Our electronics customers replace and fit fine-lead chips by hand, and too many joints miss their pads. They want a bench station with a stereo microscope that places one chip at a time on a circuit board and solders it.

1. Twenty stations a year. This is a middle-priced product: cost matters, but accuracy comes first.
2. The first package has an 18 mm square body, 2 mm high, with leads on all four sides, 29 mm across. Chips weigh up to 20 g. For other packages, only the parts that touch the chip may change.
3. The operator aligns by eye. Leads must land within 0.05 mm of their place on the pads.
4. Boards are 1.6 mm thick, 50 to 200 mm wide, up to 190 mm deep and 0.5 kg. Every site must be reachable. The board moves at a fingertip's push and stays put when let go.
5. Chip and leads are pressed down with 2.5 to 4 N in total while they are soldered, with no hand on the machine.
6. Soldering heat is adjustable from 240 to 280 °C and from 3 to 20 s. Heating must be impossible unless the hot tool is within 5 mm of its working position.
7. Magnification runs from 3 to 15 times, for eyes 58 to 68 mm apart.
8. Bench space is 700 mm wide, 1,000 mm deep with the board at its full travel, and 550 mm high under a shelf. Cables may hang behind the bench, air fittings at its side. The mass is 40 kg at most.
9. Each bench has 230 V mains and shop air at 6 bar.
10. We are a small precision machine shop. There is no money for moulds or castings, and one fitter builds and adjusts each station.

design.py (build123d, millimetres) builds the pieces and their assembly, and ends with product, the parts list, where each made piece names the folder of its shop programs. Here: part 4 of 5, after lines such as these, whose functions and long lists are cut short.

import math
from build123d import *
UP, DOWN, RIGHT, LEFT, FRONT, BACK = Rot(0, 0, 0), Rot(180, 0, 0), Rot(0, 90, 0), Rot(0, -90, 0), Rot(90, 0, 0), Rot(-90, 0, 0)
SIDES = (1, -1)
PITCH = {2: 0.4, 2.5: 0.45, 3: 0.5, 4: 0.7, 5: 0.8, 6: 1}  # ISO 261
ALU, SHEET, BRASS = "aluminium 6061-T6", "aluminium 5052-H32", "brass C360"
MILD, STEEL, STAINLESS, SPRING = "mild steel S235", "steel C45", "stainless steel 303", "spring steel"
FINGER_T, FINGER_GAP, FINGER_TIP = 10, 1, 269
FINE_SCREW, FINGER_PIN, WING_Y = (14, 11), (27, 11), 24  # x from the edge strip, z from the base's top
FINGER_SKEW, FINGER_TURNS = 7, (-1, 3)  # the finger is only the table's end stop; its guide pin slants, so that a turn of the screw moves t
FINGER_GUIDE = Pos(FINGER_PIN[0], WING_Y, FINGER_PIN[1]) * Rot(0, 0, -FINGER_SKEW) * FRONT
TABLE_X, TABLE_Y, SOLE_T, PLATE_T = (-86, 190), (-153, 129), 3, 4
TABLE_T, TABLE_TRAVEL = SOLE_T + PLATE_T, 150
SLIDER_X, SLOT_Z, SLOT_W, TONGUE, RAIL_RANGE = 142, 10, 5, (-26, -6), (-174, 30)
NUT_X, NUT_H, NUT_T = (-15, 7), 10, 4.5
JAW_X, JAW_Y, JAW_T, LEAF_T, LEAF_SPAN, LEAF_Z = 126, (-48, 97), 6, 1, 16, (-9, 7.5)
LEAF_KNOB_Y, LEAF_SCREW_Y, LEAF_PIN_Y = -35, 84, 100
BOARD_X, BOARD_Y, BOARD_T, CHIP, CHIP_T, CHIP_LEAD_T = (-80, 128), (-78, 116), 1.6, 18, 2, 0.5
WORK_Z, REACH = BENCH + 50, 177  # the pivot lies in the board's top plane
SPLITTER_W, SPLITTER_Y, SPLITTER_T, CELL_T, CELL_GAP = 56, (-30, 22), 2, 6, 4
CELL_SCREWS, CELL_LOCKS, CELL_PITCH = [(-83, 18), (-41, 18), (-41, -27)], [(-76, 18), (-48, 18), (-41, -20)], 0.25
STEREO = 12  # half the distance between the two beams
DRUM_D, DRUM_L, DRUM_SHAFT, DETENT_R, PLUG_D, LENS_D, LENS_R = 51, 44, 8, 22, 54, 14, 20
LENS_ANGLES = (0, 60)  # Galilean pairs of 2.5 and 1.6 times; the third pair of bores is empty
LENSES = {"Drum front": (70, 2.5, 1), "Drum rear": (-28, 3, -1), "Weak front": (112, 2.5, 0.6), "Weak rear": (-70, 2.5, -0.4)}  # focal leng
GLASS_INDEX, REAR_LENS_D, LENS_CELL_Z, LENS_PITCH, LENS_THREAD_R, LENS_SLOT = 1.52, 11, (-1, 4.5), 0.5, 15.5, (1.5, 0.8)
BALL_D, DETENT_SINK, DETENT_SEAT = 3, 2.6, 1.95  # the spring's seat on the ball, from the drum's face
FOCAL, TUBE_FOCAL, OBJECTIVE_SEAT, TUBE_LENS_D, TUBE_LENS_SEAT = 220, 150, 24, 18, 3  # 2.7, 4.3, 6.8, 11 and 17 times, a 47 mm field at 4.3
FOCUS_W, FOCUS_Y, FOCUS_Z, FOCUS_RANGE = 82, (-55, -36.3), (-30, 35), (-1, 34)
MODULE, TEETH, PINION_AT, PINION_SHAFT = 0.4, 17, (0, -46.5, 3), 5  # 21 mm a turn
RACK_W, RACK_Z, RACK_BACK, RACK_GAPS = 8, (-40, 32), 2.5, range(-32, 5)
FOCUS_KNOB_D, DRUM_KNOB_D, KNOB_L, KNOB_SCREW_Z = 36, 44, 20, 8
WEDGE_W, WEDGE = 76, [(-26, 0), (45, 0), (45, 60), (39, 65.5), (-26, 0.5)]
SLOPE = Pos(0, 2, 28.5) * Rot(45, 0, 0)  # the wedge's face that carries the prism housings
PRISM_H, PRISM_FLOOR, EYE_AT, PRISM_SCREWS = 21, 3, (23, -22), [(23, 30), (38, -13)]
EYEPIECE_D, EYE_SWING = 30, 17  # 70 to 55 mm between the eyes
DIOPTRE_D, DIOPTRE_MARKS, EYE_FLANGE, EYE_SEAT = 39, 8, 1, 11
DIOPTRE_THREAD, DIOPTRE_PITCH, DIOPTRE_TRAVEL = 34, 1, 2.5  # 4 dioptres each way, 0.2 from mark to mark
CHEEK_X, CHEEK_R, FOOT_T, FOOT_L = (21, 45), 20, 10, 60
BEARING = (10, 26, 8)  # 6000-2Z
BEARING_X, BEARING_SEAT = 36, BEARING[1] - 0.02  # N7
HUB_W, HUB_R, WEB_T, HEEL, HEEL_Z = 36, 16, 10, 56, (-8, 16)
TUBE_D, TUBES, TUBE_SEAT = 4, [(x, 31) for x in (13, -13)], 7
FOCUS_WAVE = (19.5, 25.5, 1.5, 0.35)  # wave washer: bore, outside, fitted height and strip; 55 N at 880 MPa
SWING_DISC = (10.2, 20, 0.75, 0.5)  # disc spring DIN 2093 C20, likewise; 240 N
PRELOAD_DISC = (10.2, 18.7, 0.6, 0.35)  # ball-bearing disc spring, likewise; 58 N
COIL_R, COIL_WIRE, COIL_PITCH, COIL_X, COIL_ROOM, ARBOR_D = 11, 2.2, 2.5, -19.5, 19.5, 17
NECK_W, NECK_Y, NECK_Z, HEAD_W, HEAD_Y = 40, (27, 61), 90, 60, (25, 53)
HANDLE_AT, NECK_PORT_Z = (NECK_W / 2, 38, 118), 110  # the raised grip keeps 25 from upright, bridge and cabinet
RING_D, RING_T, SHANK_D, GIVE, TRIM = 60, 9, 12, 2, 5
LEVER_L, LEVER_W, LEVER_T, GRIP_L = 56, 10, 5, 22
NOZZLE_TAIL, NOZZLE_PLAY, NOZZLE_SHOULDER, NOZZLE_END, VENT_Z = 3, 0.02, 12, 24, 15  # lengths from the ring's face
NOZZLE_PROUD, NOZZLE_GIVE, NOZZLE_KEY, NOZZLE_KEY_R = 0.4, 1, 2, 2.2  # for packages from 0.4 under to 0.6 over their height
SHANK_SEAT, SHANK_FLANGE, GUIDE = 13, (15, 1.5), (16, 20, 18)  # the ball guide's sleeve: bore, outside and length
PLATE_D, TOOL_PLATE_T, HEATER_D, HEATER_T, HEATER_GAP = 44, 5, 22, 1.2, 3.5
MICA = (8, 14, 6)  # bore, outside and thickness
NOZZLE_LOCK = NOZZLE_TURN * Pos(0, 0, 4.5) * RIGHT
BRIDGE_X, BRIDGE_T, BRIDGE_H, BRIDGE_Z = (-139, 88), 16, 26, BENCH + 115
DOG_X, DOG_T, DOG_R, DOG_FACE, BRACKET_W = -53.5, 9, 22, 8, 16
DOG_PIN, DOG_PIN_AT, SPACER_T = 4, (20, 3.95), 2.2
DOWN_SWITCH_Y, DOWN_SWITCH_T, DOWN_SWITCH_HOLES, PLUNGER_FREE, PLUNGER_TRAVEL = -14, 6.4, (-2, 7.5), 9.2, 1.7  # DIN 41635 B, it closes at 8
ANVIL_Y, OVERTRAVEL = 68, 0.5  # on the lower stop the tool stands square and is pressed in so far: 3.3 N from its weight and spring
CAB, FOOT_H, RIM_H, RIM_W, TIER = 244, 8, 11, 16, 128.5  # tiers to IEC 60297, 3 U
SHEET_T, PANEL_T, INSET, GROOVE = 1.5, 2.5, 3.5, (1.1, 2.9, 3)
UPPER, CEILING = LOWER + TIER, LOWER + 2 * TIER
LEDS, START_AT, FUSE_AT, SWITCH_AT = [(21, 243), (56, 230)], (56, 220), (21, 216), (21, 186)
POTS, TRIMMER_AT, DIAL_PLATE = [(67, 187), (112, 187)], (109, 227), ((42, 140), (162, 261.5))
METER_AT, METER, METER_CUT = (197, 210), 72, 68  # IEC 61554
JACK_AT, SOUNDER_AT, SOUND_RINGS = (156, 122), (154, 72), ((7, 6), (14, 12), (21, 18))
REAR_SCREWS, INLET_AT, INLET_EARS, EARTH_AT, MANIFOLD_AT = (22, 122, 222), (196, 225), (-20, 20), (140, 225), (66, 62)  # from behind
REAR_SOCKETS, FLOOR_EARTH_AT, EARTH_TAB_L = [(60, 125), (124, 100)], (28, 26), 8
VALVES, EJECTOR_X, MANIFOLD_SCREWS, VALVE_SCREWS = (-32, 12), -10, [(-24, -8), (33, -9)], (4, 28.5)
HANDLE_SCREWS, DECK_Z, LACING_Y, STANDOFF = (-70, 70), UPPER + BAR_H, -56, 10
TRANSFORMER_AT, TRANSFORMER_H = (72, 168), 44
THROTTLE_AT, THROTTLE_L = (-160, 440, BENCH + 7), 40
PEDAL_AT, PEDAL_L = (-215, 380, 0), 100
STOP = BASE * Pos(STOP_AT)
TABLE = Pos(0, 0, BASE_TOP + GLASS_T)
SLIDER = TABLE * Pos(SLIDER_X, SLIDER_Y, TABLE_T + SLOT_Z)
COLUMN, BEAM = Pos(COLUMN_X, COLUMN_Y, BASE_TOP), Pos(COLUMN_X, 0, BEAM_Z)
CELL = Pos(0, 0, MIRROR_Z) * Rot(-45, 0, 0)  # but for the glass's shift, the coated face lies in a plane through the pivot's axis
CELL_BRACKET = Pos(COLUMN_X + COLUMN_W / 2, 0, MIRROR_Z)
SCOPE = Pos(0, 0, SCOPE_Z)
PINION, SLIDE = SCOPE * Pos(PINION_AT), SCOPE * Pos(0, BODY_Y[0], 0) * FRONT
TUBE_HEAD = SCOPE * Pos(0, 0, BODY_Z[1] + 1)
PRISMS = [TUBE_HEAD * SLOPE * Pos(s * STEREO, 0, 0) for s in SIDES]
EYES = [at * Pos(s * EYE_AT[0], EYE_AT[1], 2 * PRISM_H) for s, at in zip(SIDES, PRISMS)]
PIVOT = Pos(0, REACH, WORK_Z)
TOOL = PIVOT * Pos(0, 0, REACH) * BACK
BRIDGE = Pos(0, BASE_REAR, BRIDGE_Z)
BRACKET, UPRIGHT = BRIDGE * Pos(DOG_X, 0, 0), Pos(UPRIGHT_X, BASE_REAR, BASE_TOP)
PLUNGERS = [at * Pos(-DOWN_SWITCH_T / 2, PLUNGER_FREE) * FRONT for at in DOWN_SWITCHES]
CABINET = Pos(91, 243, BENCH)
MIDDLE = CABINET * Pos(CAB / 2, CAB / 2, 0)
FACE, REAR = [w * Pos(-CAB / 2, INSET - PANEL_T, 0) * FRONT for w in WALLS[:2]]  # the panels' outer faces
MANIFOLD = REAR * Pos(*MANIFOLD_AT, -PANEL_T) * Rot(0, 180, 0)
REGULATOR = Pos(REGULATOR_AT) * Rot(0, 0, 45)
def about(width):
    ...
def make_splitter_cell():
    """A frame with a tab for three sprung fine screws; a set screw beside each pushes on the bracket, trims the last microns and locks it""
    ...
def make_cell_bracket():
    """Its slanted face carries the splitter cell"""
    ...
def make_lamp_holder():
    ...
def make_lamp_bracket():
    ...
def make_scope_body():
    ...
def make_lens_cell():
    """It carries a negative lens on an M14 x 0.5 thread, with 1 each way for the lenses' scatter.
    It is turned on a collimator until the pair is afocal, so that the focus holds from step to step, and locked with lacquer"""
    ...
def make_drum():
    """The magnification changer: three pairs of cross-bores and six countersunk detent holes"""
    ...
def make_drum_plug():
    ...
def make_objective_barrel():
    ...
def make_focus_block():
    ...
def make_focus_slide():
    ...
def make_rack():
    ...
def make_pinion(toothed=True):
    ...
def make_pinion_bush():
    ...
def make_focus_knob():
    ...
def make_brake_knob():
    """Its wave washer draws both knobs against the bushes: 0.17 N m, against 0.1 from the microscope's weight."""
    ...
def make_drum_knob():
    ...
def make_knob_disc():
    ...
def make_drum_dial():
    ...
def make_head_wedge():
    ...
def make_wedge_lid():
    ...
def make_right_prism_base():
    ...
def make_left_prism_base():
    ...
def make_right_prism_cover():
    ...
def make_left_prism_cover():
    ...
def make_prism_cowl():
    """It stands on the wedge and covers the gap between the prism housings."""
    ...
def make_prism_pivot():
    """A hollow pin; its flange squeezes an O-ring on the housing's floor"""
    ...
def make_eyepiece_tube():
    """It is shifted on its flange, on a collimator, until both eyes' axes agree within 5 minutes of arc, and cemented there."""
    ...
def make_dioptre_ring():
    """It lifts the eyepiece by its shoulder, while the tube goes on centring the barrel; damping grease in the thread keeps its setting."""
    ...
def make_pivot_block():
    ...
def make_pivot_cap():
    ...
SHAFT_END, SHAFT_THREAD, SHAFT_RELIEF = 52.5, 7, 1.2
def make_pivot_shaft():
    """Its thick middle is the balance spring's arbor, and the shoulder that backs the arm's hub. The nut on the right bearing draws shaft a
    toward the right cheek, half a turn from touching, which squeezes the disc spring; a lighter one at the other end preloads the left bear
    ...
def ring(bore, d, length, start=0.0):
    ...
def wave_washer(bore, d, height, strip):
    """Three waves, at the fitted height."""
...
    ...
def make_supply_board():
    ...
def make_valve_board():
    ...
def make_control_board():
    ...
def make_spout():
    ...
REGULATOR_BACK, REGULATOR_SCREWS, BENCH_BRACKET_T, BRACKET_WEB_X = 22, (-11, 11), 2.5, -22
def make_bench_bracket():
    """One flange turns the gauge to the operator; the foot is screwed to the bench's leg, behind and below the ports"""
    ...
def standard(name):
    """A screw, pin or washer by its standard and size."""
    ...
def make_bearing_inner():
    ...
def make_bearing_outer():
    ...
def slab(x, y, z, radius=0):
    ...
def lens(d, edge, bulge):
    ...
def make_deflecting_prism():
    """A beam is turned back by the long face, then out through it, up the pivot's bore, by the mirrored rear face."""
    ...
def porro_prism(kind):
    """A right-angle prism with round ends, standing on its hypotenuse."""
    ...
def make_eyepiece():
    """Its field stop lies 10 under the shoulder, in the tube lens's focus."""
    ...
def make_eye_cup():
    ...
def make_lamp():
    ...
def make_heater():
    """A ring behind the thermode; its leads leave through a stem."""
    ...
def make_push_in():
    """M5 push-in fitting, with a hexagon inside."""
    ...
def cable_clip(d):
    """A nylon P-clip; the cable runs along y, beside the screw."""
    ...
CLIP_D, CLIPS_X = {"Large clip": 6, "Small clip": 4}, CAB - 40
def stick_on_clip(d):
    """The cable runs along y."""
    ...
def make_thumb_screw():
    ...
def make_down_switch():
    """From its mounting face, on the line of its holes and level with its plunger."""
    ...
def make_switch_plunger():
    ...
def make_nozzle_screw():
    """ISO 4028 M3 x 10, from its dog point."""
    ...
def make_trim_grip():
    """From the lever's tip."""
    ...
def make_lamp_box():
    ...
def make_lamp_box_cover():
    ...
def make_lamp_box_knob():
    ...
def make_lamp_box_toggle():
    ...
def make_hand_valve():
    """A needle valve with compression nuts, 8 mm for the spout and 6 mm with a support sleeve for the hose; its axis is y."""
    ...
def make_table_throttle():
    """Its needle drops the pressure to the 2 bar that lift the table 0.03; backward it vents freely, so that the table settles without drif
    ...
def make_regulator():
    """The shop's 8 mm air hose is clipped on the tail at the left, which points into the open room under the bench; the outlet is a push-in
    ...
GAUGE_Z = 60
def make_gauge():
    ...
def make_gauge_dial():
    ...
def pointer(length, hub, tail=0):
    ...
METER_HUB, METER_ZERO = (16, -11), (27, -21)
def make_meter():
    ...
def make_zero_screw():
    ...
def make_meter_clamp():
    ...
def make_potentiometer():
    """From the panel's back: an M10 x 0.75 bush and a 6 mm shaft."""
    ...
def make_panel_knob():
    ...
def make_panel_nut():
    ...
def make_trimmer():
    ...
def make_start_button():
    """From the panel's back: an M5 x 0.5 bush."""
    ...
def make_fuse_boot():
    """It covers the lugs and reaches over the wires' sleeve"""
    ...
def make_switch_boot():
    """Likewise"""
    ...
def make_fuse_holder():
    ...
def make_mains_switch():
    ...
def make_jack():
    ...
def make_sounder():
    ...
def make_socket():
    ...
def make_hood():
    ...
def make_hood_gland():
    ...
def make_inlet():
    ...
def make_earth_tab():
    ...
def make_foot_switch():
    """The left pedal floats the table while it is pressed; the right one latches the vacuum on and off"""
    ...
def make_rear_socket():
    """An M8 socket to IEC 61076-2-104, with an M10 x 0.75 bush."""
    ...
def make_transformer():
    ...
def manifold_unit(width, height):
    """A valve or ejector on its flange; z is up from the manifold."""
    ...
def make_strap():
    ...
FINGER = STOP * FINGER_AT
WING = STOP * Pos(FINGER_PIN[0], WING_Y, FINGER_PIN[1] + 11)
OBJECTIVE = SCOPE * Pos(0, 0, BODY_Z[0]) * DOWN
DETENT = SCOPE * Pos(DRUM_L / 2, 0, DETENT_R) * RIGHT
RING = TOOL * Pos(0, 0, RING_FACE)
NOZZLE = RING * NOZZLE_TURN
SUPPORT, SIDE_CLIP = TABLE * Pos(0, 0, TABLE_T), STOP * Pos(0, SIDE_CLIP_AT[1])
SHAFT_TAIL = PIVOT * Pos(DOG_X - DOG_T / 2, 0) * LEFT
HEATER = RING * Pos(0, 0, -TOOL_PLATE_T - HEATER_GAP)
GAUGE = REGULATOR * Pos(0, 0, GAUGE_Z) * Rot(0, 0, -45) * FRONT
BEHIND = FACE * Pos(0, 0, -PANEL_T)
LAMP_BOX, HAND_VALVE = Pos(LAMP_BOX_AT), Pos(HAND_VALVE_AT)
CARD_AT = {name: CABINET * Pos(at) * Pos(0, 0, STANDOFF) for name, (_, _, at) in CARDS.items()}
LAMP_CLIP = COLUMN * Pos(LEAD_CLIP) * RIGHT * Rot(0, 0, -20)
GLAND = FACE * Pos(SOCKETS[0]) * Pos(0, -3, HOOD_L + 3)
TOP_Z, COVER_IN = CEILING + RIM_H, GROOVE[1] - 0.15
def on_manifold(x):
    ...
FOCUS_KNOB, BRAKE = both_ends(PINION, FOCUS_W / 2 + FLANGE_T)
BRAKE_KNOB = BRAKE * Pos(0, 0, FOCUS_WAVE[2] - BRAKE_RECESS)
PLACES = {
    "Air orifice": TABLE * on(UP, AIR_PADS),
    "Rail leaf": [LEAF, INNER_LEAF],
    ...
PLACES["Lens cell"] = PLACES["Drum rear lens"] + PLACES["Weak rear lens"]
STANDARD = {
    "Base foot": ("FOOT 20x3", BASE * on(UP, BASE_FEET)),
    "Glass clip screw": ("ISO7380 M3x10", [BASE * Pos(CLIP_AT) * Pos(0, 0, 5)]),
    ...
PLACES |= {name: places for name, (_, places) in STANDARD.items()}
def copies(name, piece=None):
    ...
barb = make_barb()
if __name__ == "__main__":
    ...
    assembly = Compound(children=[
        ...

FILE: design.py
        CELL_BRACKET * make_cell_bracket(),  # Cell bracket-1
        CELL * make_splitter_cell(),  # Splitter cell-1
        CELL * slab(about(SPLITTER_W), SPLITTER_Y, (-SPLITTER_T, 0), 4),  # Beam splitter-1
        *copies("Cell spring", make_cell_spring()),  # Cell spring
        BEAM * make_lamp_bracket(),  # Lamp bracket-1
        *copies("Lamp holder", make_lamp_holder()),  # Lamp holder
        *copies("Lamp", make_lamp()),  # Lamp
        LAMP_CLIP * cable_clip(3),  # Lead clip-1
        SCOPE * make_focus_block(),  # Focus block-1
        SCOPE * make_scope_body(),  # Scope body-1
        SLIDE * make_focus_slide(),  # Focus slide-1
        SLIDE * Pos(0, 0, RACK_BACK) * make_rack(),  # Rack-1
        PINION * RIGHT * make_pinion(),  # Pinion-1
        *copies("Pinion bush", make_pinion_bush()),  # Pinion bush
        FOCUS_KNOB * make_focus_knob(),  # Focus knob-1
        FOCUS_KNOB * Pos(0, 0, KNOB_L - 1) * make_knob_disc(),  # Knob disc-1
        BRAKE * wave_washer(*FOCUS_WAVE),  # Focus wave washer-1
        BRAKE_KNOB * make_brake_knob(),  # Brake knob-1
        SCOPE * RIGHT * make_drum(),  # Drum-1
        SCOPE * Pos(-DRUM_L / 2, 0) * LEFT * make_drum_plug(),  # Drum plug-1
        *copies("Drum front lens", lens(LENS_D - 0.1, *LENSES["Drum front"][1:])),  # Drum front lens

        *copies("Drum rear lens", lens(REAR_LENS_D - 0.1, *LENSES["Drum rear"][1:])),  # Drum rear lens
        *copies("Weak front lens", lens(LENS_D - 0.1, *LENSES["Weak front"][1:])),  # Weak front lens
        *copies("Weak rear lens", lens(REAR_LENS_D - 0.1, *LENSES["Weak rear"][1:])),  # Weak rear lens
        *copies("Lens cell", make_lens_cell()),  # Lens cell
        *copies("Drum knob", make_drum_knob()),  # Drum knob
        *copies("Drum dial", make_drum_dial()),  # Drum dial
        DETENT * Pos(0, 0, DETENT_SEAT) * make_detent_spring(),  # Detent spring-1
        OBJECTIVE * make_objective_barrel(),  # Objective barrel-1
        OBJECTIVE * Pos(0, 0, OBJECTIVE_SEAT) * lens(39.9, 6, 2),  # Objective lens-1
        *copies("Tube lens", lens(TUBE_LENS_D - 0.1, 2, 0.6)),  # Tube lens
        TUBE_HEAD * make_head_wedge(),  # Head wedge-1
        TUBE_HEAD * Pos(0, WEDGE[1][0]) * FRONT * make_wedge_lid(),  # Wedge lid-1
        TUBE_HEAD * make_deflecting_prism(),  # Deflecting prism-1
        PRISMS[0] * make_right_prism_base(),  # Right prism base-1
        PRISMS[1] * make_left_prism_base(),  # Left prism base-1
        PRISMS[0] * Pos(0, 0, PRISM_H) * make_right_prism_cover(),  # Right prism cover-1
        PRISMS[1] * Pos(0, 0, PRISM_H) * make_left_prism_cover(),  # Left prism cover-1
        *copies("Prism pivot", make_prism_pivot()),  # Prism pivot
        TUBE_HEAD * SLOPE * make_prism_cowl(),  # Prism cowl-1
        *copies("Porro prism", porro_prism("upper")),  # Porro prism
        *copies("Lower Porro prism", porro_prism("lower")),  # Lower Porro prism
        *copies("Eyepiece tube", make_eyepiece_tube()),  # Eyepiece tube
        *copies("Dioptre ring", make_dioptre_ring()),  # Dioptre ring
        *copies("Eyepiece", make_eyepiece()),  # Eyepiece
        *copies("Eye lens", lens(18, 3, 1.5)),  # Eye lens
        *copies("Eye cup", make_eye_cup()),  # Eye cup
        PIVOT * make_pivot_block(),  # Pivot block-1
        *copies("Bearing inner", make_bearing_inner()),  # Bearing inner
        *copies("Bearing outer", make_bearing_outer()),  # Bearing outer
        PIVOT * RIGHT * make_pivot_shaft(),  # Pivot shaft-1
        *copies("Bearing spacer", make_bearing_spacer()),  # Bearing spacer
        SHAFT_TAIL * ring(4.3, 12, 1),  # Shaft end washer-1
        PIVOT * Pos(CHEEK_X[1], 0) * RIGHT * make_pivot_cap(),  # Pivot cap-1
        PIVOT * Pos(CHEEK_X[0], 0) * LEFT * make_friction_washer(),  # Friction washer-1
        PIVOT * Pos(HUB_W / 2, 0) * RIGHT * disc_spring(*SWING_DISC),  # Swing disc spring-1
        PIVOT * Pos(COIL_X, 0) * RIGHT * Rot(0, 0, 90) * make_balance_spring(),  # Balance spring-1
        PIVOT * Pos(DOG_X, 0) * make_stop_dog(),  # Stop dog-1
        PIVOT * make_arm(),  # Arm-1
        *copies("Stay tube", make_stay_tube()),  # Stay tube
        *copies("Tube ferrule", ring(TUBE_D + 0.1, 6, 4)),  # Tube ferrule
        PIVOT * Pos(0, 0, NECK_Z) * make_head(),  # Head-1
        PIVOT * Pos(HANDLE_AT) * RIGHT * make_arm_handle(),  # Arm handle-1
        *copies("Head nipple", barb),  # Head nipple
        *copies("Cable clip", cable_clip(6)),  # Cable clip
        TOOL * Pos(0, 0, HEAD_Y[0]) * make_head_bush(),  # Head bush-1
        TOOL * Pos(0, 0, HEAD_Y[1] - GUIDE[2]) * ring(*GUIDE),  # Guide sleeve-1
        TOOL * Pos(0, 0, HEAD_Y[1] - GUIDE[2]) * ring(SHANK_D, GUIDE[0], GUIDE[2] - GIVE),  # Guide cage-1
        RING * make_tool_shank(),  # Tool shank-1
        RING * make_tool_ring(),  # Tool ring-1
        RING * Pos(0, 0, RING_T) * make_tool_spring(),  # Tool spring-1
        TOOL * Pos(0, 0, HEAD_Y[1]) * make_ring_collar(),  # Ring collar-1
        RING * Pos(-LEVER_L, 0, SHANK_END - LEVER_T / 2) * LEFT * make_trim_grip(),  # Trim grip-1
        RING * make_tool_plate(),  # Tool plate-1
        HEATER * ring(*MICA),  # Insulator-1
        HEATER * make_heater(),  # Heater-1
        HEATER * Pos(0, 0, -HEATER_T) * make_thermode(),  # Thermode-1
        NOZZLE * make_nozzle(),  # Nozzle-1
        RING * Pos(0, 0, NOZZLE_SHOULDER) * make_nozzle_spring(),  # Nozzle spring-1
        RING * NOZZLE_LOCK * Pos(0, 0, NOZZLE_KEY_R) * make_nozzle_screw(),  # Nozzle screw-1
        BRIDGE * make_bridge(),  # Bridge-1
        UPRIGHT * make_upright(),  # Upright-1
        BRACKET * make_stop_bracket(),  # Stop bracket-1
        *copies("Down switch", make_down_switch()),  # Down switch
        *copies("Switch plunger", make_switch_plunger()),  # Switch plunger
        *copies("Rim", make_rim()),  # Rim
        *copies("Post", make_post()),  # Post
        *copies("Tapped strip", make_tapped_strip()),  # Tapped strip
        MIDDLE * Pos(0, 0, FOOT_H) * make_floor(),  # Floor-1
        MIDDLE * Pos(0, 0, DECK_Z) * make_deck(),  # Deck-1
        MIDDLE * Pos(0, 0, TOP_Z - SHEET_T) * make_lid(),  # Lid-1
        MIDDLE * Pos(0, 0, CEILING) * make_handle_bar(),  # Handle bar-1
        MIDDLE * Pos(0, 0, TOP_Z) * make_strap(),  # Strap handle-1
        *copies("Side cover", make_side_cover()),  # Side cover
        FACE * panel_corner("mains") * make_mains_panel(),  # Mains panel-1
        FACE * panel_corner("timer") * make_timer_panel(),  # Timer panel-1
        FACE * panel_corner("timer") * make_dial_plate(),  # Dial plate-1
        FACE * panel_corner("meter") * make_meter_panel(),  # Meter panel-1
        FACE * panel_corner("blank") * make_blank_panel(),  # Blank panel-1
        FACE * panel_corner("socket") * make_socket_panel(),  # Socket panel-1
        REAR * make_rear_panel(),  # Rear panel-1
        *copies("Thumb screw", make_thumb_screw()),  # Thumb screw
        FACE * Pos(METER_AT) * make_meter(),  # Meter-1
        FACE * Pos(METER_AT) * Pos(*METER_HUB, 3.4) * Rot(0, 0, 180) * pointer(33, 5.5),  # Meter needle-1
        FACE * Pos(METER_AT) * Pos(*METER_ZERO, 1) * Rot(0, 0, 45) * make_zero_screw(),  # Meter zero-1
        BEHIND * Pos(METER_AT) * make_meter_clamp(),  # Meter clamp-1
        *copies("Potentiometer", make_potentiometer()),  # Potentiometer
        *copies("Panel knob", make_panel_knob()),  # Panel knob
        *copies("Panel nut", make_panel_nut()),  # Panel nut
        BEHIND * Pos(TRIMMER_AT) * make_trimmer(),  # Trimmer-1
        BEHIND * Pos(START_AT) * make_start_button(),  # Start button-1
        FACE * Pos(*START_AT, SHEET_T) * ring(5, 7, 1.5),  # Button nut-1
        FACE * Pos(FUSE_AT) * make_fuse_holder(),  # Fuse holder-1
        BEHIND * Pos(SWITCH_AT) * make_mains_switch(),  # Mains switch-1
        FACE * Pos(FUSE_AT) * make_fuse_boot(),  # Fuse boot-1
        BEHIND * Pos(SWITCH_AT) * make_switch_boot(),  # Switch boot-1
        BEHIND * Pos(JACK_AT) * make_jack(),  # Pedal jack-1
        BEHIND * Pos(SOUNDER_AT) * make_sounder(),  # Sounder-1
        *copies("Socket", make_socket()),  # Socket
        *copies("Hood", make_hood()),  # Hood
        GLAND * make_hood_gland(),  # Hood gland-1
        REAR * Pos(INLET_AT) * make_inlet(),  # Mains inlet-1
        *copies("Earth washer", ring(4.3, 8, 0.5)),  # Earth washer
        *copies("Earth tab", make_earth_tab()),  # Earth tab
        *copies("Large clip", stick_on_clip(CLIP_D["Large clip"])),  # Large clip
        *copies("Small clip", stick_on_clip(CLIP_D["Small clip"])),  # Small clip
        REAR * Pos(REAR_SOCKETS[0]) * make_rear_socket(),  # Switch socket-1
        REAR * Pos(REAR_SOCKETS[1]) * make_rear_socket(),  # Pedal socket-1
        CABINET * Pos(*TRANSFORMER_AT, FOOT_H + SHEET_T) * make_transformer(),  # Transformer-1
        *copies("Card post", ring(2, 7, STANDOFF - SHEET_T)),  # Card post
        CARD_AT["supply"] * make_supply_board(),  # Supply board-1
        CARD_AT["valve"] * make_valve_board(),  # Valve board-1
        CARD_AT["control"] * make_control_board(),  # Control board-1
        MANIFOLD * make_manifold(),  # Manifold-1
        *copies("Solenoid valve", manifold_unit(15, 42)),  # Solenoid valve
        on_manifold(EJECTOR_X) * manifold_unit(20, 30),  # Ejector-1
        *copies("Port nipple", barb),  # Port nipple
        *copies("Port fitting", make_push_in()),  # Port fitting
        LAMP_BOX * make_lamp_box(),  # Lamp box-1
        LAMP_BOX * make_lamp_box_cover(),  # Lamp box cover-1
        LAMP_BOX * Pos(-28, -26, 72) * make_lamp_box_knob(),  # Lamp box knob-1
        LAMP_BOX * Pos(14, -26, 72) * make_lamp_box_toggle(),  # Lamp box toggle-1
        HAND_VALVE * make_hand_valve(),  # Hand valve-1
        HAND_VALVE * Pos(0, -29) * make_spout(),  # Spout-1
        Pos(THROTTLE_AT) * FRONT * make_table_throttle(),  # Table throttle-1
        Pos(PEDAL_AT) * make_foot_switch(),  # Foot switch-1
        REGULATOR * make_bench_bracket(),  # Bench bracket-1
        REGULATOR * make_regulator(),  # Regulator-1
        GAUGE * make_gauge(),  # Gauge-1
        GAUGE * Pos(0, 0, 6) * make_gauge_dial(),  # Gauge dial-1
        GAUGE * Pos(0, 0, 7.4) * Rot(0, 0, 225) * pointer(19, 2.5, 11),  # Gauge needle-1
        *copies("Base foot"),  # Base foot
        *copies("Glass clip screw"),  # Glass clip screw
        *copies("Side clip screw"),  # Side clip screw
        *copies("Bond screw"),  # Bond screw
        *copies("Strip screw"),  # Strip screw
        *copies("Stop block screw"),  # Stop block screw
        *copies("Finger pin"),  # Finger pin
        *copies("Rail screw"),  # Rail screw
        *copies("Leaf screw"),  # Leaf screw
        *copies("Inner leaf screw"),  # Inner leaf screw
        *copies("Leaf pin"),  # Leaf pin
        *copies("Tommy pin"),  # Tommy pin
        *copies("Column screw"),  # Column screw
        *copies("Column dowel"),  # Column dowel
        *copies("Beam dowel"),  # Beam dowel
        *copies("Beam screw"),  # Beam screw
        *copies("Cross beam screw"),  # Cross beam screw
        *copies("Key screw"),  # Key screw
        *copies("Carrier screw"),  # Carrier screw
        *copies("Screen screw"),  # Screen screw
        *copies("Cell bracket screw"),  # Cell bracket screw
        *copies("Cell screw", standard("ISO4762 M3x16")),  # Cell screw
        *copies("Cell lock screw"),  # Cell lock screw
        *copies("Lamp set screw"),  # Lamp set screw
        *copies("Board lamp screw"),  # Board lamp screw
        *copies("Lamp bracket screw"),  # Lamp bracket screw
        *copies("Tool lamp screw"),  # Tool lamp screw
        *copies("Lead clip screw"),  # Lead clip screw
        *copies("Focus block screw"),  # Focus block screw
        *copies("Slide screw"),  # Slide screw
        *copies("Rack screw"),  # Rack screw
        *copies("Focus stop pin"),  # Focus stop pin
        *copies("Focus knob screw"),  # Focus knob screw
        *copies("Drum knob screw"),  # Drum knob screw
        *copies("Detent ball"),  # Detent ball
        *copies("Detent screw"),  # Detent screw
        *copies("Plug set screw"),  # Plug set screw
        *copies("Head set screw"),  # Head set screw
        *copies("Objective screw"),  # Objective screw
        *copies("Wedge screw"),  # Wedge screw
        *copies("Prism O-ring"),  # Prism O-ring
        *copies("Upper prism screw"),  # Upper prism screw
        *copies("Lower prism screw"),  # Lower prism screw
        *copies("Cowl screw"),  # Cowl screw
        *copies("Pivot screw"),  # Pivot screw
        *copies("Pivot dowel"),  # Pivot dowel
        PIVOT * LEFT * Pos(0, 0, BEARING_X + BEARING[2] + SPACER_T) * disc_spring(*PRELOAD_DISC),  # Preload washer-1
        *copies("Preload nut"),  # Preload nut
        *copies("Shaft end screw"),  # Shaft end screw
        *copies("Balance screw"),  # Balance screw
        *copies("Dog pin"),  # Dog pin
        *copies("Down switch screw"),  # Down switch screw
        *copies("Washer pin"),  # Washer pin
        *copies("Cap screw"),  # Cap screw
        *copies("Hub screw"),  # Hub screw
        *copies("Dog screw"),  # Dog screw
        *copies("Heel plug"),  # Heel plug
        *copies("Anvil pin"),  # Anvil pin
        *copies("Head screw"),  # Head screw
        *copies("Cable clip screw"),  # Cable clip screw
        *copies("Trim O-ring"),  # Trim O-ring
        *copies("Trim pin"),  # Trim pin
        *copies("Collar screw"),  # Collar screw
        *copies("Tool plate screw"),  # Tool plate screw
        *copies("Thermode washer"),  # Thermode washer
        *copies("Thermode screw"),  # Thermode screw
        *copies("Bridge screw"),  # Bridge screw
        *copies("Upright screw"),  # Upright screw
        *copies("Toe screw"),  # Toe screw
        *copies("Stop bracket screw"),  # Stop bracket screw
        *copies("Stop screw"),  # Stop screw
        *copies("Lock nut"),  # Lock nut
        *copies("Frame screw"),  # Frame screw
        *copies("Rim screw"),  # Rim screw
        *copies("Floor screw"),  # Floor screw
        *copies("Cabinet foot"),  # Cabinet foot
        *copies("Deck screw"),  # Deck screw
        *copies("Standoff"),  # Standoff
        *copies("Card screw"),  # Card screw
        *copies("Transformer screw"),  # Transformer screw
        *copies("Handle screw"),  # Handle screw
        *copies("LED"),  # LED
        *copies("Socket screw"),  # Socket screw
        *copies("Rear screw"),  # Rear screw
        *copies("Inlet screw"),  # Inlet screw
        *copies("Inlet nut"),  # Inlet nut
        *copies("Handle bar screw"),  # Handle bar screw
        *copies("Earth stud"),  # Earth stud
        *copies("Earth nut"),  # Earth nut
        *copies("Manifold screw"),  # Manifold screw
        *copies("Gallery plug"),  # Gallery plug
        *copies("Cross plug"),  # Cross plug
        *copies("Valve screw"),  # Valve screw
        *copies("Regulator screw"),  # Regulator screw
    ])

    BLACK, BRIGHT, PALE, DARK = "#1b1b1c anodised", "anodised aluminium", "#dfe0d8 paint", "#37393a paint"
    MADE = {
        (ALU, BRIGHT): "Base plate, Edge strip, Table sole, Post, Tapped strip, Rim, Handle bar, Manifold",
        (ALU, PALE): "Table plate, Column, Top beam, Cross beam, Carrier, Upright, Scope body, Head wedge, Wedge lid, Right prism base, Left prism base, "
                     "Right prism cover, Left prism cover, Prism cowl, Eyepiece tube, Dioptre ring, Drum plug",
        (ALU, BLACK): "Glass clip, Stop block, Stop finger, Left rail, Rear rail, Right rail, Slider, Cell bracket, Splitter cell, Lamp holder, Focus block, "
                      "Focus knob, Brake knob, Drum knob, Objective barrel, Pivot block, Pivot cap, Arm, Head, Arm handle, Tool ring, Tool plate, Ring collar, Bridge, Stop bracket",
        (STEEL, "#6b6d6a phosphate"): "Rail knob",
        (SHEET, PALE): "Mains panel, Timer panel, Meter panel, Blank panel, Socket panel, Knob disc, Table apron",
        (SHEET, BRIGHT): "Dial plate, Drum dial",
        (SHEET, "aluminium"): "Rear panel, Deck",  # bare, for the earth
        (MILD, "#1b1b1c paint"): "Bench bracket",
        (SHEET, BLACK): "Lamp bracket, Side clip",
        (SHEET, "#1b1b1c paint"): "Screen",
        (SHEET, DARK): "Lid, Side cover",
        ("galvanised steel DX51D", "zinc steel"): "Floor",
        (BRASS, "brass"): "Slot nut, Focus slide, Rack, Pinion bush, Drum, Lens cell, Prism pivot, Head bush",
        (STAINLESS, "stainless steel"): "Fine screw, Clamp screw, Bearing spacer, Nozzle",
        ("stainless steel 304", "stainless steel"): "Stay tube",
        ("stainless spring steel 301", "stainless steel"): "Rail leaf",
        (STEEL, "steel"): "Pivot shaft, Beam key",
        (STEEL, "blackened steel"): "Stop dog, Pinion",
        ("copper", "black paint"): "Spout",
        (SPRING, "steel"): "Balance spring, Tool spring, Nozzle spring, Cell spring, Detent spring, Finger spring",
        ("phenolic laminate", "#3b2a1e plastic"): "Friction washer, Board support",
        ("bearing steel 100Cr6", "steel"): "Tool shank",
        ("copper", "black chrome"): "Thermode",  # solder doesn't wet it
        ("FR4", "green plastic"): "Supply board, Valve board, Control board",
    }

    def bought(name, finish, grams, material=None, **more):
        return {"bought": name, "finish": finish, "grams": grams, **({"material": material} if material else {}), **more}

    def thread(male, d, start, end, pitch=None):
        start, end = [(0, 0, v) if isinstance(v, (int, float)) else v for v in (start, end)]
        return [{"male": male, "d": d, "pitch": pitch or PITCH[d], "from": start, "to": end}]

    LAMP_SUPPLY, AIR_UNIT = "microscope lamp transformer 230 V to 12 V 30 VA with step switch and fuse", "air filter regulator G1/4 0.5 to 6 bar with 50 mm gauge, hose tail and 6 mm push-in outlet"
    PANEL_METER, CONNECTOR, OCULAR = "moving-coil panel meter 72 x 72, 1 mA", "hooded 8-pole knife connector 60 V 6 A", "wide-field eyepiece 10x/20, 30 mm barrel"
    BALL_GUIDE = "preloaded rotary-stroke ball bearing 12 x 20 x 18"
    MICROSWITCH = "sealed subminiature microswitch DIN 41635 B, normally open, gold contacts 30 V 0.1 A, with leads"
    NIPPLE = bought("hose nipple M5 for 4 mm hose", "brass", 2, "brass", threads=thread(True, 5, 0, -4))
    pieces = {name: {"folder": name.lower().replace(" ", "_"), "material": material, "finish": finish} for (material, finish), row in MADE.items() for name in row.split(", ")}
    pieces |= {name: {"bought": size} for name, (size, _) in STANDARD.items()}
    pieces |= {
        "Glide plate": bought("opal float glass 568 x 380 x 3, edges seamed", "#f1f2ec plastic", 1620, "glass"),
        "Wing screw": bought("wing screw M4x8", "black plastic", 4, threads=thread(True, 4, 0, -8)),
        "Air orifice": bought("press-in orifice for a 3 H7 hole, bore 0.1", "brass", 0.1, "brass"),
        "Hose elbow": bought("elbow hose nipple M5 for 4 mm hose", "chrome", 4, "brass", threads=thread(True, 5, 0, -3.5)),
        "Work board": bought("customer's circuit board 208 x 194", "#74806c plastic", 120, prop=True),
        "Chip": bought("QFP 44 chip", "black plastic", 1.5, prop=True), "Chip leads": bought("QFP 44 chip", "white paint", 0.5, prop=True),
        "Placed chip": bought("leadless chip carrier 20 mm", "black plastic", 1.5, prop=True),
        "Beam splitter": bought("plate beam splitter 56 x 52 x 2, 50/50 at 45 degrees", "clear", 15, "glass"),
        "Cell screw": bought("fine adjusting screw M3 x 0.25, 16 long, socket head", "stainless steel", 1.2, "stainless steel 304", threads=thread(True, 3, 0, -16, CELL_PITCH)),
        "Lamp": bought("halogen reflector lamp MR8 12 V 10 W in a GZ4 socket with leads", "chrome", 15, "glass"),
        **{f"{name} lens": bought(f"achromat {LENS_D if focal > 0 else REAR_LENS_D} mm, focal length {focal}", "clear", 1.1 if focal > 0 else 0.6, "glass")
           for name, (focal, _, _) in LENSES.items()},
        "Objective lens": bought(f"achromat 40 mm, focal length {FOCAL}", "clear", 24, "glass"),
        "Tube lens": bought(f"achromat 18 mm, focal length {TUBE_FOCAL}", "clear", 1.6, "glass"),
        "Deflecting prism": bought("Bauernfeind prism 45 degrees, 36 wide", "clear", 30, "glass"),
        "Porro prism": bought("Porro prism BaK4, hypotenuse 44, 16 wide", "clear", 21, "glass"),
        "Lower Porro prism": bought("Porro prism BaK4, hypotenuse 44, 20 wide", "clear", 28, "glass"),
        "Eyepiece": bought(OCULAR, "black paint", 65), "Eye lens": bought(OCULAR, "clear", 5, "glass"),
        "Eye cup": bought("rubber eye cup for a 30 mm eyepiece", "black rubber", 8, "rubber"),
        "Swing disc spring": bought("disc spring DIN 2093 C20, 1.15 high, 240 N at 0.75", "steel", 0.9, SPRING, flexible=True),
        "Preload washer": bought("ball-bearing disc spring 18.7 x 10.2 x 0.35, 0.8 high, 58 N at 0.6", "steel", 0.5, SPRING, flexible=True),
        "Focus wave washer": bought("wave washer for a 26 mm bearing, 0.35 strip, 2.05 high, 55 N at 1.5", "steel", 0.6, SPRING, flexible=True),
        "Bearing inner": {"bought": "BEARING 6000"},
        "Bearing outer": {"bought": "BEARING 6000"},
        "Tube ferrule": bought("ferrule for 4 mm tube, nickel-plated", "chrome", 0.5, "brass"),
        "Head nipple": NIPPLE, "Port nipple": NIPPLE,
        "Port fitting": bought("push-in fitting M5 for 6 mm hose, 10 bar", "chrome", 5, "brass", threads=thread(True, 5, 0, -4)),
        "Cable clip": bought("nylon P-clip 6 mm", "black plastic", 0.6, "PA6"),
        **{name: bought(f"self-adhesive nylon cable clip {d} mm", "black plastic", 0.5, "PA6") for name, d in CLIP_D.items()},
        "Card post": bought("self-adhesive nylon board support 8.5 mm", "white plastic", 0.3, "PA6"),
        "Lead clip": bought("nylon P-clip 3 mm", "black plastic", 0.4, "PA6"),
        "Guide sleeve": bought(BALL_GUIDE, "steel", 16, "steel"), "Guide cage": bought(BALL_GUIDE, "brass", 7, "steel"),
        "Insulator": bought("mica washer 14 x 8 x 6, for 500 C", "#3a3a3a plastic", 1.3, "ceramic"),
        "Heater": bought("alumina ring heater 22 x 8 x 1.2, 24 V 60 W, with earthed face, type K thermocouple and thermal fuse", "blackened steel", 4, "ceramic"),
        "Nozzle screw": bought("set screw with dog point ISO 4028 M3x10", "blackened steel", 0.4, "steel", threads=thread(True, 3, 2, 10)),
        "Trim grip": bought("rubber grip for 10 x 5 flat bar", "black rubber", 1.5, "rubber"),
        "Shaft end washer": bought("large washer ISO 7093 M4", "blackened steel", 0.8, "steel"),
        "Down switch": bought(MICROSWITCH, "black plastic", 2), "Switch plunger": bought(MICROSWITCH, "black plastic", 0.1),
        "Strap handle": bought("steel-cored strap handle, 140 mm centres", "black plastic", 35),
        "Thumb screw": bought("slotted knurled panel screw M3x8", "chrome", 5, "brass", threads=thread(True, 3, 0, -8)),
        "Meter": bought(PANEL_METER, "#f0f0ea plastic", 150), "Meter needle": bought(PANEL_METER, "black plastic", 0.2),
        "Meter zero": bought(PANEL_METER, "#505050 plastic", 0.1),
        "Meter clamp": bought("meter clamp clip 68 x 68", "black plastic", 6),
        "Potentiometer": bought("potentiometer 24 mm, 100k linear 0.4 W, knurled 6 mm shaft", "zinc steel", 18, threads=thread(True, 10, 0, 7, 0.75)),
        "Panel knob": bought("push-on knob 19 mm for a knurled 6 mm shaft", "#707270 plastic", 5),
        "Panel nut": bought("panel nut M10x0.75, 13 across flats", "blackened steel", 1, threads=thread(False, 10, 0, 2, 0.75)),
        "Trimmer": bought("panel trimmer 10k 0.5 W, 7 mm bush", "black plastic", 4),
        "Start button": bought("sub-miniature push button, normally open, 30 V 0.1 A", "black plastic", 2, threads=thread(True, 5, 0, 6, 0.5)),
        "Button nut": bought("knurled ring nut M5x0.5", "blackened steel", 0.2, threads=thread(False, 5, 0, 1.5, 0.5)),
        "Fuse boot": bought("insulating boot 9 mm, PVC", "black plastic", 1, "PVC"),
        "Switch boot": bought("insulating boot 16 x 24, PVC", "black plastic", 3, "PVC"),
        "Fuse holder": bought("panel fuse holder 5 x 20 with fuse 250 V T 0.8 A", "black plastic", 8, threads=thread(True, 10, 0, -10, 0.75)),
        "Mains switch": bought("two-pole paddle switch 250 V 4 A", "black plastic", 18, threads=thread(True, 10, 0, 6, 0.75)),
        "Pedal jack": bought("three-pole jack socket 6.35 mm, 30 V 1 A", "black plastic", 9, threads=thread(True, 10, 0, 5, 0.75)),
        "Sounder": bought("piezo sounder 50 mm, 12 V 10 mA", "black plastic", 15),
        "Socket": bought("8-pole knife socket 60 V 6 A", "black plastic", 14),
        "Hood": bought(CONNECTOR, "#c4c5bd plastic", 45), "Hood gland": bought(CONNECTOR, "black rubber", 2),
        "Mains inlet": bought("IEC 60320 C14 inlet 250 V 10 A", "black plastic", 12),
        "Earth washer": bought("toothed lock washer DIN 6798 A4.3", "zinc steel", 0.1, "steel"),
        "Earth tab": bought("stud-weld earth tab 4.8 x 0.8", "aluminium", 0.2, SHEET),
        "Foot switch": bought("twin foot switch 30 V 1 A, one momentary and one latching pedal, with 2 m lead", "black plastic", 450),
        **{name: bought(f"M8 panel socket, {poles}-pole, 30 V 4 A", "chrome", 7, "brass", threads=thread(True, 10, 0, -12, 0.75))
           for name, poles in (("Switch socket", 3), ("Pedal socket", 4))},
        "Transformer": bought("potted toroidal safety transformer 230 V to 18 V 80 VA with thermal fuse", "black plastic", 1100, threads=thread(False, 5, 0, 12)),
        "Solenoid valve": bought("flange solenoid valve 3/2, normally closed, 24 V 2 W, 15 mm", "black plastic", 40),
        "Ejector": bought("flange vacuum ejector, 0.5 mm nozzle, with silencer", "#3d5f8f plastic", 25),
        "Lamp box": bought(LAMP_SUPPLY, "#cfd0c8 plastic", 850), "Lamp box cover": bought(LAMP_SUPPLY, "#6c6e6a plastic", 80),
        "Lamp box knob": bought(LAMP_SUPPLY, "black plastic", 4), "Lamp box toggle": bought(LAMP_SUPPLY, "black plastic", 2),
        "Table throttle": bought("in-line one-way flow control valve, push-in for 4 mm hose", "black plastic", 6),
        "Hand valve": bought("needle valve 10 bar with compression nuts, 6 mm in and 8 mm out", "chrome", 210, "brass"),
        "Regulator": bought(AIR_UNIT, PALE, 380, "zinc",
                            threads=thread(False, 10, 26, 16, 1) + [t for x in REGULATOR_SCREWS for t in thread(False, 4, (x, REGULATOR_BACK, 0), (x, REGULATOR_BACK - 10, 0))]),
        "Gauge": bought(AIR_UNIT, "black paint", 90, threads=thread(True, 10, (0, 26 - GAUGE_Z, 0), (0, 18 - GAUGE_Z, 0), 1)),
        "Gauge dial": bought(AIR_UNIT, "white paint", 4), "Gauge needle": bought(AIR_UNIT, "black paint", 0.2),
    }
    for name in ("Screen screw", "Glass clip screw", "Side clip screw", "Lead clip screw", "Cap screw", "Detent screw", "Wedge screw", "Stop block screw", "Stop screw", "Lock nut"):
        pieces[name]["finish"] = "blackened steel"
    pieces["Thermode screw"]["material"] = pieces["Thermode washer"]["material"] = "stainless steel 304"
    pieces["Trim O-ring"]["material"] = "rubber FKM"
    pieces["Cowl screw"]["finish"] = pieces["Toe screw"]["finish"] = pieces["Leaf screw"]["finish"] = "zinc steel"
    for name, threads in {"Fine screw": thread(True, 5, -14, -29), "Stop block": thread(False, 5, (FINE_SCREW[0], 9, FINE_SCREW[1]), (FINE_SCREW[0], 22, FINE_SCREW[1])),
                          "Clamp screw": thread(True, 4, -6, -13.8), "Slot nut": thread(False, 4, 0, NUT_T),
                          "Rail knob": thread(True, 4, -1.4, -7.3), "Right rail": thread(False, 4, (0, LEAF_KNOB_Y, 0), (-LEAF_SPAN, LEAF_KNOB_Y, 0)),
                          "Arm handle": thread(True, 6, -2, -9), "Head": thread(False, 6, *[(HANDLE_AT[0] - x, HANDLE_AT[1], HANDLE_AT[2] - NECK_Z) for x in (0, 11)]),
                          "Bridge": thread(False, 5, (0, 9, 0), (0, BRIDGE_T, 0)), "Stop bracket": thread(False, 5, *[(0, y, WORK_Z + DOG_R - BRIDGE_Z) for y in NOSE_Y]),
                          "Eyepiece tube": thread(True, DIOPTRE_THREAD, EYE_FLANGE + 1.5, EYE_SEAT - DIOPTRE_TRAVEL, DIOPTRE_PITCH),
                          "Dioptre ring": thread(False, DIOPTRE_THREAD, EYE_FLANGE + DIOPTRE_TRAVEL - EYE_SEAT, 0, DIOPTRE_PITCH),
                          "Lens cell": thread(True, LENS_D, *LENS_CELL_Z, LENS_PITCH),
                          "Drum": [t for a in LENS_ANGLES for s in SIDES
                                   for t in thread(False, LENS_D, *[tuple(Vector(-r, 0, s * STEREO).rotate(Axis.Z, a)) for r in (LENS_THREAD_R, DRUM_D / 2)], LENS_PITCH)],
                          "Pivot shaft": thread(True, 10, SHAFT_END - SHAFT_THREAD, SHAFT_END, 0.75)}.items():
        pieces[name]["threads"] = threads

    def every(names):
        """All copies of the pieces named; "Rim-1..4" gives some of them."""
        out = []
        for name in names.split(", "):
            piece, _, some = name.rpartition("-") if name[-1].isdigit() else (name, "", f"1..{len(PLACES.get(name, [UP]))}")
            ends = some.split("..")
            out += [name] if name[0] == "@" else [f"{piece}-{k}" for k in range(int(ends[0]), int(ends[-1]) + 1)]
        return out

    def point(place, *offset):
        return [round(v, 3) for v in (place * Pos(*offset)).position]

    def way(place):
        return [round(v, 5) for v in place.z_axis.direction]

    def put(names, side=None, travel=40, **more):
        """A step for each name; without a side, each copy comes along its own axis."""
        steps = []
        for name in names.split(", "):
            ways = {}
            for copy in every(name):
                piece, _, k = copy.rpartition("-")
                ways.setdefault(tuple(way(side or PLACES[piece][int(k) - 1])), []).append(copy)
            steps += [{"put": together, "from": w, "travel": travel, **more} for w, together in ways.items()]
        return steps

    def unit(names, side, travel=40):
        return [{"put": every(names), "from": way(side), "travel": travel}]

    def group(name, side, travel, *steps):
        return [{"group": name, "steps": sum(steps, [])}, *put("@" + name, side, travel)]

    def join(these, those, how):
        these, those = every(these), every(those)
        return [[a, b, how] for a, b in zip(these, those * len(these))]

    def joint(name, kind, base, moves, place, span=None, **more):
        return {"name": name, "type": kind, "on": base, "moves": moves, "at": point(place), "axis": way(place), **({"range": span} if span else {}), **more}

    EYE_PARTS = "{0} prism base, {0} prism cover, Porro prism-{1}, Lower Porro prism-{1}, Eyepiece tube-{1}, Upper prism screw-{1}, Lower prism screw-{1}"
    DRUM_LENSES = "Drum front lens, Drum rear lens, Weak front lens, Weak rear lens"

    bodies = {
        "frame": ["Base plate-1"],
        "fine screw": every("Fine screw"),
        "finger": every("Stop finger, Finger pin"),
        "finger lock": every("Wing screw"),
        "table hose": every("Table throttle"),
        "support": every("Board support"),
        "table": every("Table sole, Table plate, Table apron, Air orifice, Hose elbow-1, Left rail, Rear rail, Rail screw, Bond screw-2"),
        "rail": every("Slider, Slot nut, Rail leaf, Right rail, Rail knob, Leaf screw, Inner leaf screw, Leaf pin"),
        "rail clamp": every("Clamp screw, Tommy pin"),
        "board": every("Work board, Chip, Chip leads, Placed chip"),
        "arm": every("Arm, Pivot shaft, Bearing inner, Bearing spacer, Preload washer, Preload nut, Swing disc spring, Friction washer, Washer pin, Stop dog, Dog screw, Hub screw, "
                     "Dog pin, Shaft end washer, Shaft end screw, Heel plug, Anvil pin, Stay tube, Tube ferrule, Head, Guide sleeve, Head screw, Arm handle, Hose elbow-2, Head nipple-1, Cable clip, Cable clip screw"),
        "trim": every("Head bush, Trim O-ring, Tool spring, Guide cage"),
        "tool": every("Tool shank, Tool ring, Trim pin, Ring collar, Trim grip, Collar screw, Head nipple-2, Tool plate, Tool plate screw, Insulator, Heater, "
                      "Thermode, Thermode washer, Thermode screw, Nozzle spring, Nozzle screw"),
        "nozzle": every("Nozzle"),
        "down plunger": every("Switch plunger-1"),
        "relay plunger": every("Switch plunger-2"),
        "scope": every("Scope body, Focus slide, Slide screw, Rack, Rack screw, Drum plug, Plug set screw, Detent spring, Detent screw, Objective barrel, Objective lens, "
                       "Objective screw, Tube lens, Head wedge, Head set screw, Wedge lid, Wedge screw, Deflecting prism, Prism pivot, Prism O-ring, Prism cowl, Cowl screw"),
        "pinion": every("Pinion, Focus knob, Brake knob, Focus knob screw, Knob disc"),
        "drum": every(f"Drum, {DRUM_LENSES}, Lens cell, Drum knob, Drum knob screw, Drum dial"),
        "ball": every("Detent ball"),
        "right tube": every(EYE_PARTS.format("Right", 1)),
        "left tube": every(EYE_PARTS.format("Left", 2)),
        **{f"{side} eyepiece": every(f"Dioptre ring-{k}, Eyepiece-{k}, Eye lens-{k}, Eye cup-{k}") for k, side in enumerate(("right", "left"), 1)},
    }
    ACROSS, DEPTH = FINGER_TIP - TABLE_X[1], REACH - CHEEK_R - TABLE_Y[1]
    PRESSED, TOUCH = {"give": OVERTRAVEL, "nozzle": NOZZLE_PROUD}, 90 - math.degrees((OVERTRAVEL + NOZZLE_PROUD) / REACH)
    joints = [
        joint("table depth", "slide", "frame", "table hose", TABLE * BACK, [DEPTH - TABLE_TRAVEL, DEPTH], lifts_off=True),
        joint("table", "turn-slide", "table hose", "table", TABLE * RIGHT, {"slide": [-BOARD_X[1], ACROSS], "turn": [-10, 10]}, about=[0, 0, 1], lifts_off=True,
              after={"table depth": -50}),
        joint("board", "slide", "table", "board", Pos(0, 0, WORK_Z) * FRONT, [0, 260], comes_out=True),
        joint("support", "slide", "table", "support", SUPPORT * FRONT, [0, 200], loose=True),
        joint("rail", "slide", "table", "rail", SLIDER * RIGHT, RAIL_RANGE, after={"board": 260, "rail clamp": 90}, holds_by=["Slot nut-1", "Rear rail-1"]),
        joint("rail clamp", "screw", "rail", "rail clamp", SLIDER * FRONT, [0, 180], pitch=PITCH[4]),  # its working half turn; it can be screwed right out
        # Over the last 0.3 degrees the chip pushes the nozzle back, and then its leads the whole tool
        joint("swing", "hinge", "frame", "arm", PIVOT * RIGHT, [0, 90], after=PRESSED, holds_by=["Friction washer-1", "Pivot block-1"]),
        joint("trim", "hinge", "arm", "trim", RING, [-TRIM, TRIM], holds_by=["Trim O-ring-1", "Head-1"]),
        joint("give", "slide", "trim", "tool", RING, [0, GIVE]),
        joint("nozzle", "slide", "tool", "nozzle", RING, [0, NOZZLE_GIVE]),
        *[joint(f"{name} switch", "slide", "frame", f"{name} plunger", at, [0, PLUNGER_TRAVEL]) for name, at in zip(("down", "relay"), PLUNGERS)],
        joint("focus knob", "hinge", "frame", "pinion", PINION * RIGHT, [math.degrees(z / (MODULE * TEETH / 2)) for z in FOCUS_RANGE], holds_by=["Focus wave washer-1", "Brake knob-1"]),
        joint("focus", "slide", "frame", "scope", Pos(SLIDE.position), FOCUS_RANGE),
        joint("drum", "hinge", "scope", "drum", SCOPE * RIGHT, holds_by=["Detent ball-1", "Drum-1"]),
        joint("detent", "slide", "scope", "ball", DETENT, [0, 0.7]),
        joint("right eye", "hinge", "scope", "right tube", PRISMS[0], [-EYE_SWING, 0], holds_by=["Prism O-ring-1", "Right prism base-1"]),
        joint("left eye", "hinge", "scope", "left tube", PRISMS[1], [0, EYE_SWING], holds_by=["Prism O-ring-2", "Left prism base-1"]),
        *[joint(f"{side} dioptre", "screw", f"{side} tube", f"{side} eyepiece", at, [360 * z / DIOPTRE_PITCH for z in (-DIOPTRE_TRAVEL, 2 * DIOPTRE_TRAVEL + 0.5)],
                pitch=DIOPTRE_PITCH, comes_out=True)
          for side, at in zip(("right", "left"), EYES)],
        # Wing screw and fine screw have their working turns here; both can be screwed right out
        joint("finger lock", "screw", "frame", "finger lock", WING, [0, 180], pitch=PITCH[4]),
        joint("fine screw", "screw", "frame", "fine screw", FINGER * Pos(FINE_SCREW), [360 * n for n in FINGER_TURNS], pitch=PITCH[5], after={"finger lock": 90}),
        joint("finger", "slide", "frame", "finger", STOP * FINGER_GUIDE, [PITCH[5] * n / math.cos(math.radians(FINGER_SKEW)) for n in FINGER_TURNS],
              after={"finger lock": 90}, holds_by=["Wing screw-1", "Finger pin-1"]),
    ]

    AXIAL = PRISMS[0]
    order = sum([
        put("Base plate", UP), put("Base foot", DOWN), put("Glide plate, Glass clip, Glass clip screw", UP), put("Edge strip, Strip screw, Stop block, Stop block screw", RIGHT),
        put("Finger spring", FRONT), group("finger", FINGER_GUIDE, 50, put("Stop finger", FRONT), put("Finger pin")), put("Fine screw", FRONT), put("Wing screw", UP),
        put("Side clip, Side clip screw", RIGHT), put("Pivot dowel, Column dowel, Bond screw-1"),
        group("pivot", UP, 60,
              put("Pivot block", UP), unit("Bearing inner-1, Bearing outer-1", RIGHT),
              group("arm", UP, 60,
                    put("Arm", UP), put("Heel plug, Anvil pin, Stay tube, Hose elbow-2"), put("Tube ferrule", UP, 90),
                    group("head", UP, 50,
                          put("Head", FRONT), unit("Guide sleeve, Guide cage", BACK), group("bush", FRONT, 40, put("Head bush, Trim O-ring", BACK)), put("Tool spring", FRONT),
                          put("Head nipple-1"), put("Arm handle", RIGHT),
                          group("ring", FRONT, 60, put("Tool ring, Tool shank", FRONT, 50), put("Trim pin"),
                                group("thermode", FRONT, 60, put("Tool plate, Insulator, Heater, Thermode", FRONT, 60), put("Thermode washer, Thermode screw")),
                                put("Tool plate screw"), put("Nozzle spring, Nozzle", FRONT), put("Nozzle screw", RING * NOZZLE_LOCK)),
                          put("Ring collar, Head nipple-2", BACK), put("Collar screw"), put("Trim grip", LEFT)),
                    put("Head screw"), put("Balance spring", LEFT), put("Washer pin, Swing disc spring, Friction washer", RIGHT)),
              put("Pivot shaft", LEFT, 110), unit("Bearing inner-2, Bearing outer-2", LEFT),
              put("Bearing spacer-2, Preload washer, Bearing spacer-3, Stop dog, Dog pin, Shaft end washer, Shaft end screw", LEFT), put("Dog screw"),
              put("Bearing spacer-1, Preload nut, Pivot cap, Cap screw", RIGHT), put("Hub screw"), put("Balance screw", BACK, 60),
              put("Cable clip, Cable clip screw")),
        put("Pivot screw"), put("Column, Upright", UP), put("Column screw, Upright screw, Toe screw"), put("Lead clip, Lead clip screw", RIGHT, 20),
        group("bridge", BACK, 110, put("Bridge, Stop bracket", FRONT), put("Stop bracket screw, Stop screw, Lock nut"),
              unit("Down switch-1, Switch plunger-1", LEFT), unit("Down switch-2, Switch plunger-2", LEFT), put("Down switch screw, Small clip-4")),
        put("Bridge screw, Beam dowel"),
        group("beam", UP, 60,
              put("Top beam, Cell bracket, Cell bracket screw", RIGHT, 60), put("Cell spring", CELL * DOWN, 20),
              group("splitter", CELL * DOWN, 20, put("Splitter cell, Beam splitter", CELL)), put("Cell screw, Cell lock screw"),
              group("board lamp", DOWN, 40, put("Lamp holder-1, Lamp-1, Lamp set screw-1"), put("Lamp bracket, Board lamp screw", FRONT)), put("Lamp bracket screw"),
              group("tool lamp", DOWN, 40, put("Lamp holder-2, Lamp-2, Lamp set screw-2")), put("Tool lamp screw", UP, 60)),
        put("Beam screw, Cross beam, Cross beam screw", UP, 65), put("Beam key, Key screw", FRONT),
        group("microscope", FRONT, 60,
              put("Carrier, Focus block", UP), put("Focus block screw"),
              group("scope body", UP, 100,
                    put("Scope body", UP), group("drum", LEFT, 100, put("Drum", LEFT), put(f"Lens cell, {DRUM_LENSES}")), put("Drum plug", LEFT), put("Plug set screw"),
                    put("Detent ball, Detent spring, Detent screw", RIGHT), put("Drum knob, Drum knob screw, Drum dial"), put("Focus slide, Slide screw, Rack, Rack screw", FRONT),
                    put("Objective barrel, Objective screw, Objective lens", DOWN), put("Tube lens", UP)),
              put("Focus stop pin"), put("Pinion", RIGHT, 100), put("Pinion bush"), put("Focus knob, Knob disc", RIGHT),
              put("Focus wave washer, Brake knob", LEFT), put("Focus knob screw"),
              group("tube head", UP, 30,
                    put("Head wedge, Deflecting prism", DOWN), put("Wedge lid", BACK), put("Wedge screw"),
                    put("Right prism base, Left prism base, Prism O-ring, Prism pivot, Lower Porro prism, Porro prism, Right prism cover, Left prism cover", AXIAL),
                    put("Upper prism screw, Lower prism screw, Eyepiece tube, Dioptre ring"), put("Prism cowl, Cowl screw", AXIAL, 60),
                    *[unit(f"Eyepiece-{k}, Eye lens-{k}", AXIAL) for k in (1, 2)], put("Eye cup")),
              put("Head set screw")),
        put("Carrier screw", BACK, 50), put("Screen", FRONT, 90), put("Screen screw"),
        group("table", FRONT, 150,
              put("Table sole, Air orifice, Table apron, Table plate, Hose elbow-1, Left rail, Rear rail", UP), put("Rail screw, Bond screw-2"), put("Slot nut", BACK),
              group("right rail", FRONT, 30, put("Slider, Leaf pin, Rail leaf-1, Leaf screw-1", RIGHT), put("Right rail", LEFT), put("Rail knob", RIGHT),
                    put("Rail leaf-2, Leaf screw-2, Inner leaf screw", LEFT)),
              group("clamp", FRONT, 20, put("Clamp screw", FRONT), put("Tommy pin"))),
        group("cabinet", RIGHT, 100,
              put("Post", UP), *[put(f"Tapped strip-{k + 1}", FRONT if k < 4 else BACK) for k in range(7)], put("Frame screw"),
              *[put(f"Rim-{k}", DOWN) for k in (1, 2, 3, 4)], put("Rim screw-1..8"),
              group("floor", DOWN, 70, put("Floor, Standoff-1..8", DOWN), put("Supply board, Valve board, Card screw-1..8, Transformer", UP),
                    put("Transformer screw, Cabinet foot, Earth stud-2", DOWN), put("Earth washer-2, Earth nut-3, Earth nut-4", UP)),
              put("Floor screw"),
              group("deck", BACK, 250, put("Deck, Standoff-9..12", DOWN), put("Card post, Control board, Card screw-9..12", UP)), put("Deck screw"),
              *[group(f"{side} cover", UP, 270, put(f"Side cover-{k}, Earth tab-{k}")) for k, side in enumerate(("right", "left"), 1)], put("Rim-5, Rim-6", UP),
              group("handle bar", UP, 40, put("Handle bar, Rim-7, Rim-8", UP), put("Handle bar screw")), put("Rim screw-9..16"),
              group("lid", UP, 40, put("Lid, Earth tab-3", DOWN)), put("Strap handle, Handle screw", UP),
              group("rear panel", BACK, 50,
                    put("Rear panel, Earth tab-5, Mains inlet, Inlet screw, Switch socket, Pedal socket, Small clip-1..3, Large clip-1, Earth stud-1", BACK),
                    put("Inlet nut, Panel nut-6..7, Earth washer-1, Earth nut-1, Earth nut-2", FRONT),
                    group("manifold", FRONT, 30, put("Manifold, Solenoid valve, Ejector, Valve screw", UP, 50), put("Gallery plug, Cross plug, Port nipple, Port fitting")), put("Manifold screw")),
              put("Rear screw"),
              group("mains panel", FRONT, 50, put("Mains panel, Earth tab-4", BACK), put("Fuse holder", FRONT), put("Panel nut-5, Mains switch, LED-1, Fuse boot, Switch boot", BACK), put("Panel nut-3")),
              group("meter panel", FRONT, 50, put("Meter panel", FRONT), unit("Meter, Meter needle, Meter zero", FRONT, 50), put("Meter clamp", BACK)),
              group("socket panel", FRONT, 50, put("Socket panel, Socket, Socket screw", FRONT), put("Pedal jack, Sounder", BACK), put("Panel nut-4")),
              group("timer panel", FRONT, 50, put("Timer panel, Dial plate", FRONT), put("Potentiometer, Trimmer, LED-2, Start button", BACK),
                    put("Panel nut-1..2, Panel knob, Button nut", FRONT)),
              put("Blank panel, Thumb screw", FRONT), unit("Hood-1, Hood gland", FRONT), put("Hood-2")),
        unit("Lamp box, Lamp box cover, Lamp box knob, Lamp box toggle", UP), put("Hand valve, Table throttle, Foot switch", UP), put("Large clip-2", BACK), put("Spout", FRONT),
        group("regulator", RIGHT, 60, unit("Regulator, Gauge, Gauge dial, Gauge needle", UP), put("Bench bracket, Regulator screw", REGULATOR * BACK)),
        put("Board support, Work board", FRONT, 260), unit("Chip, Chip leads", UP), put("Placed chip"),
    ], [])
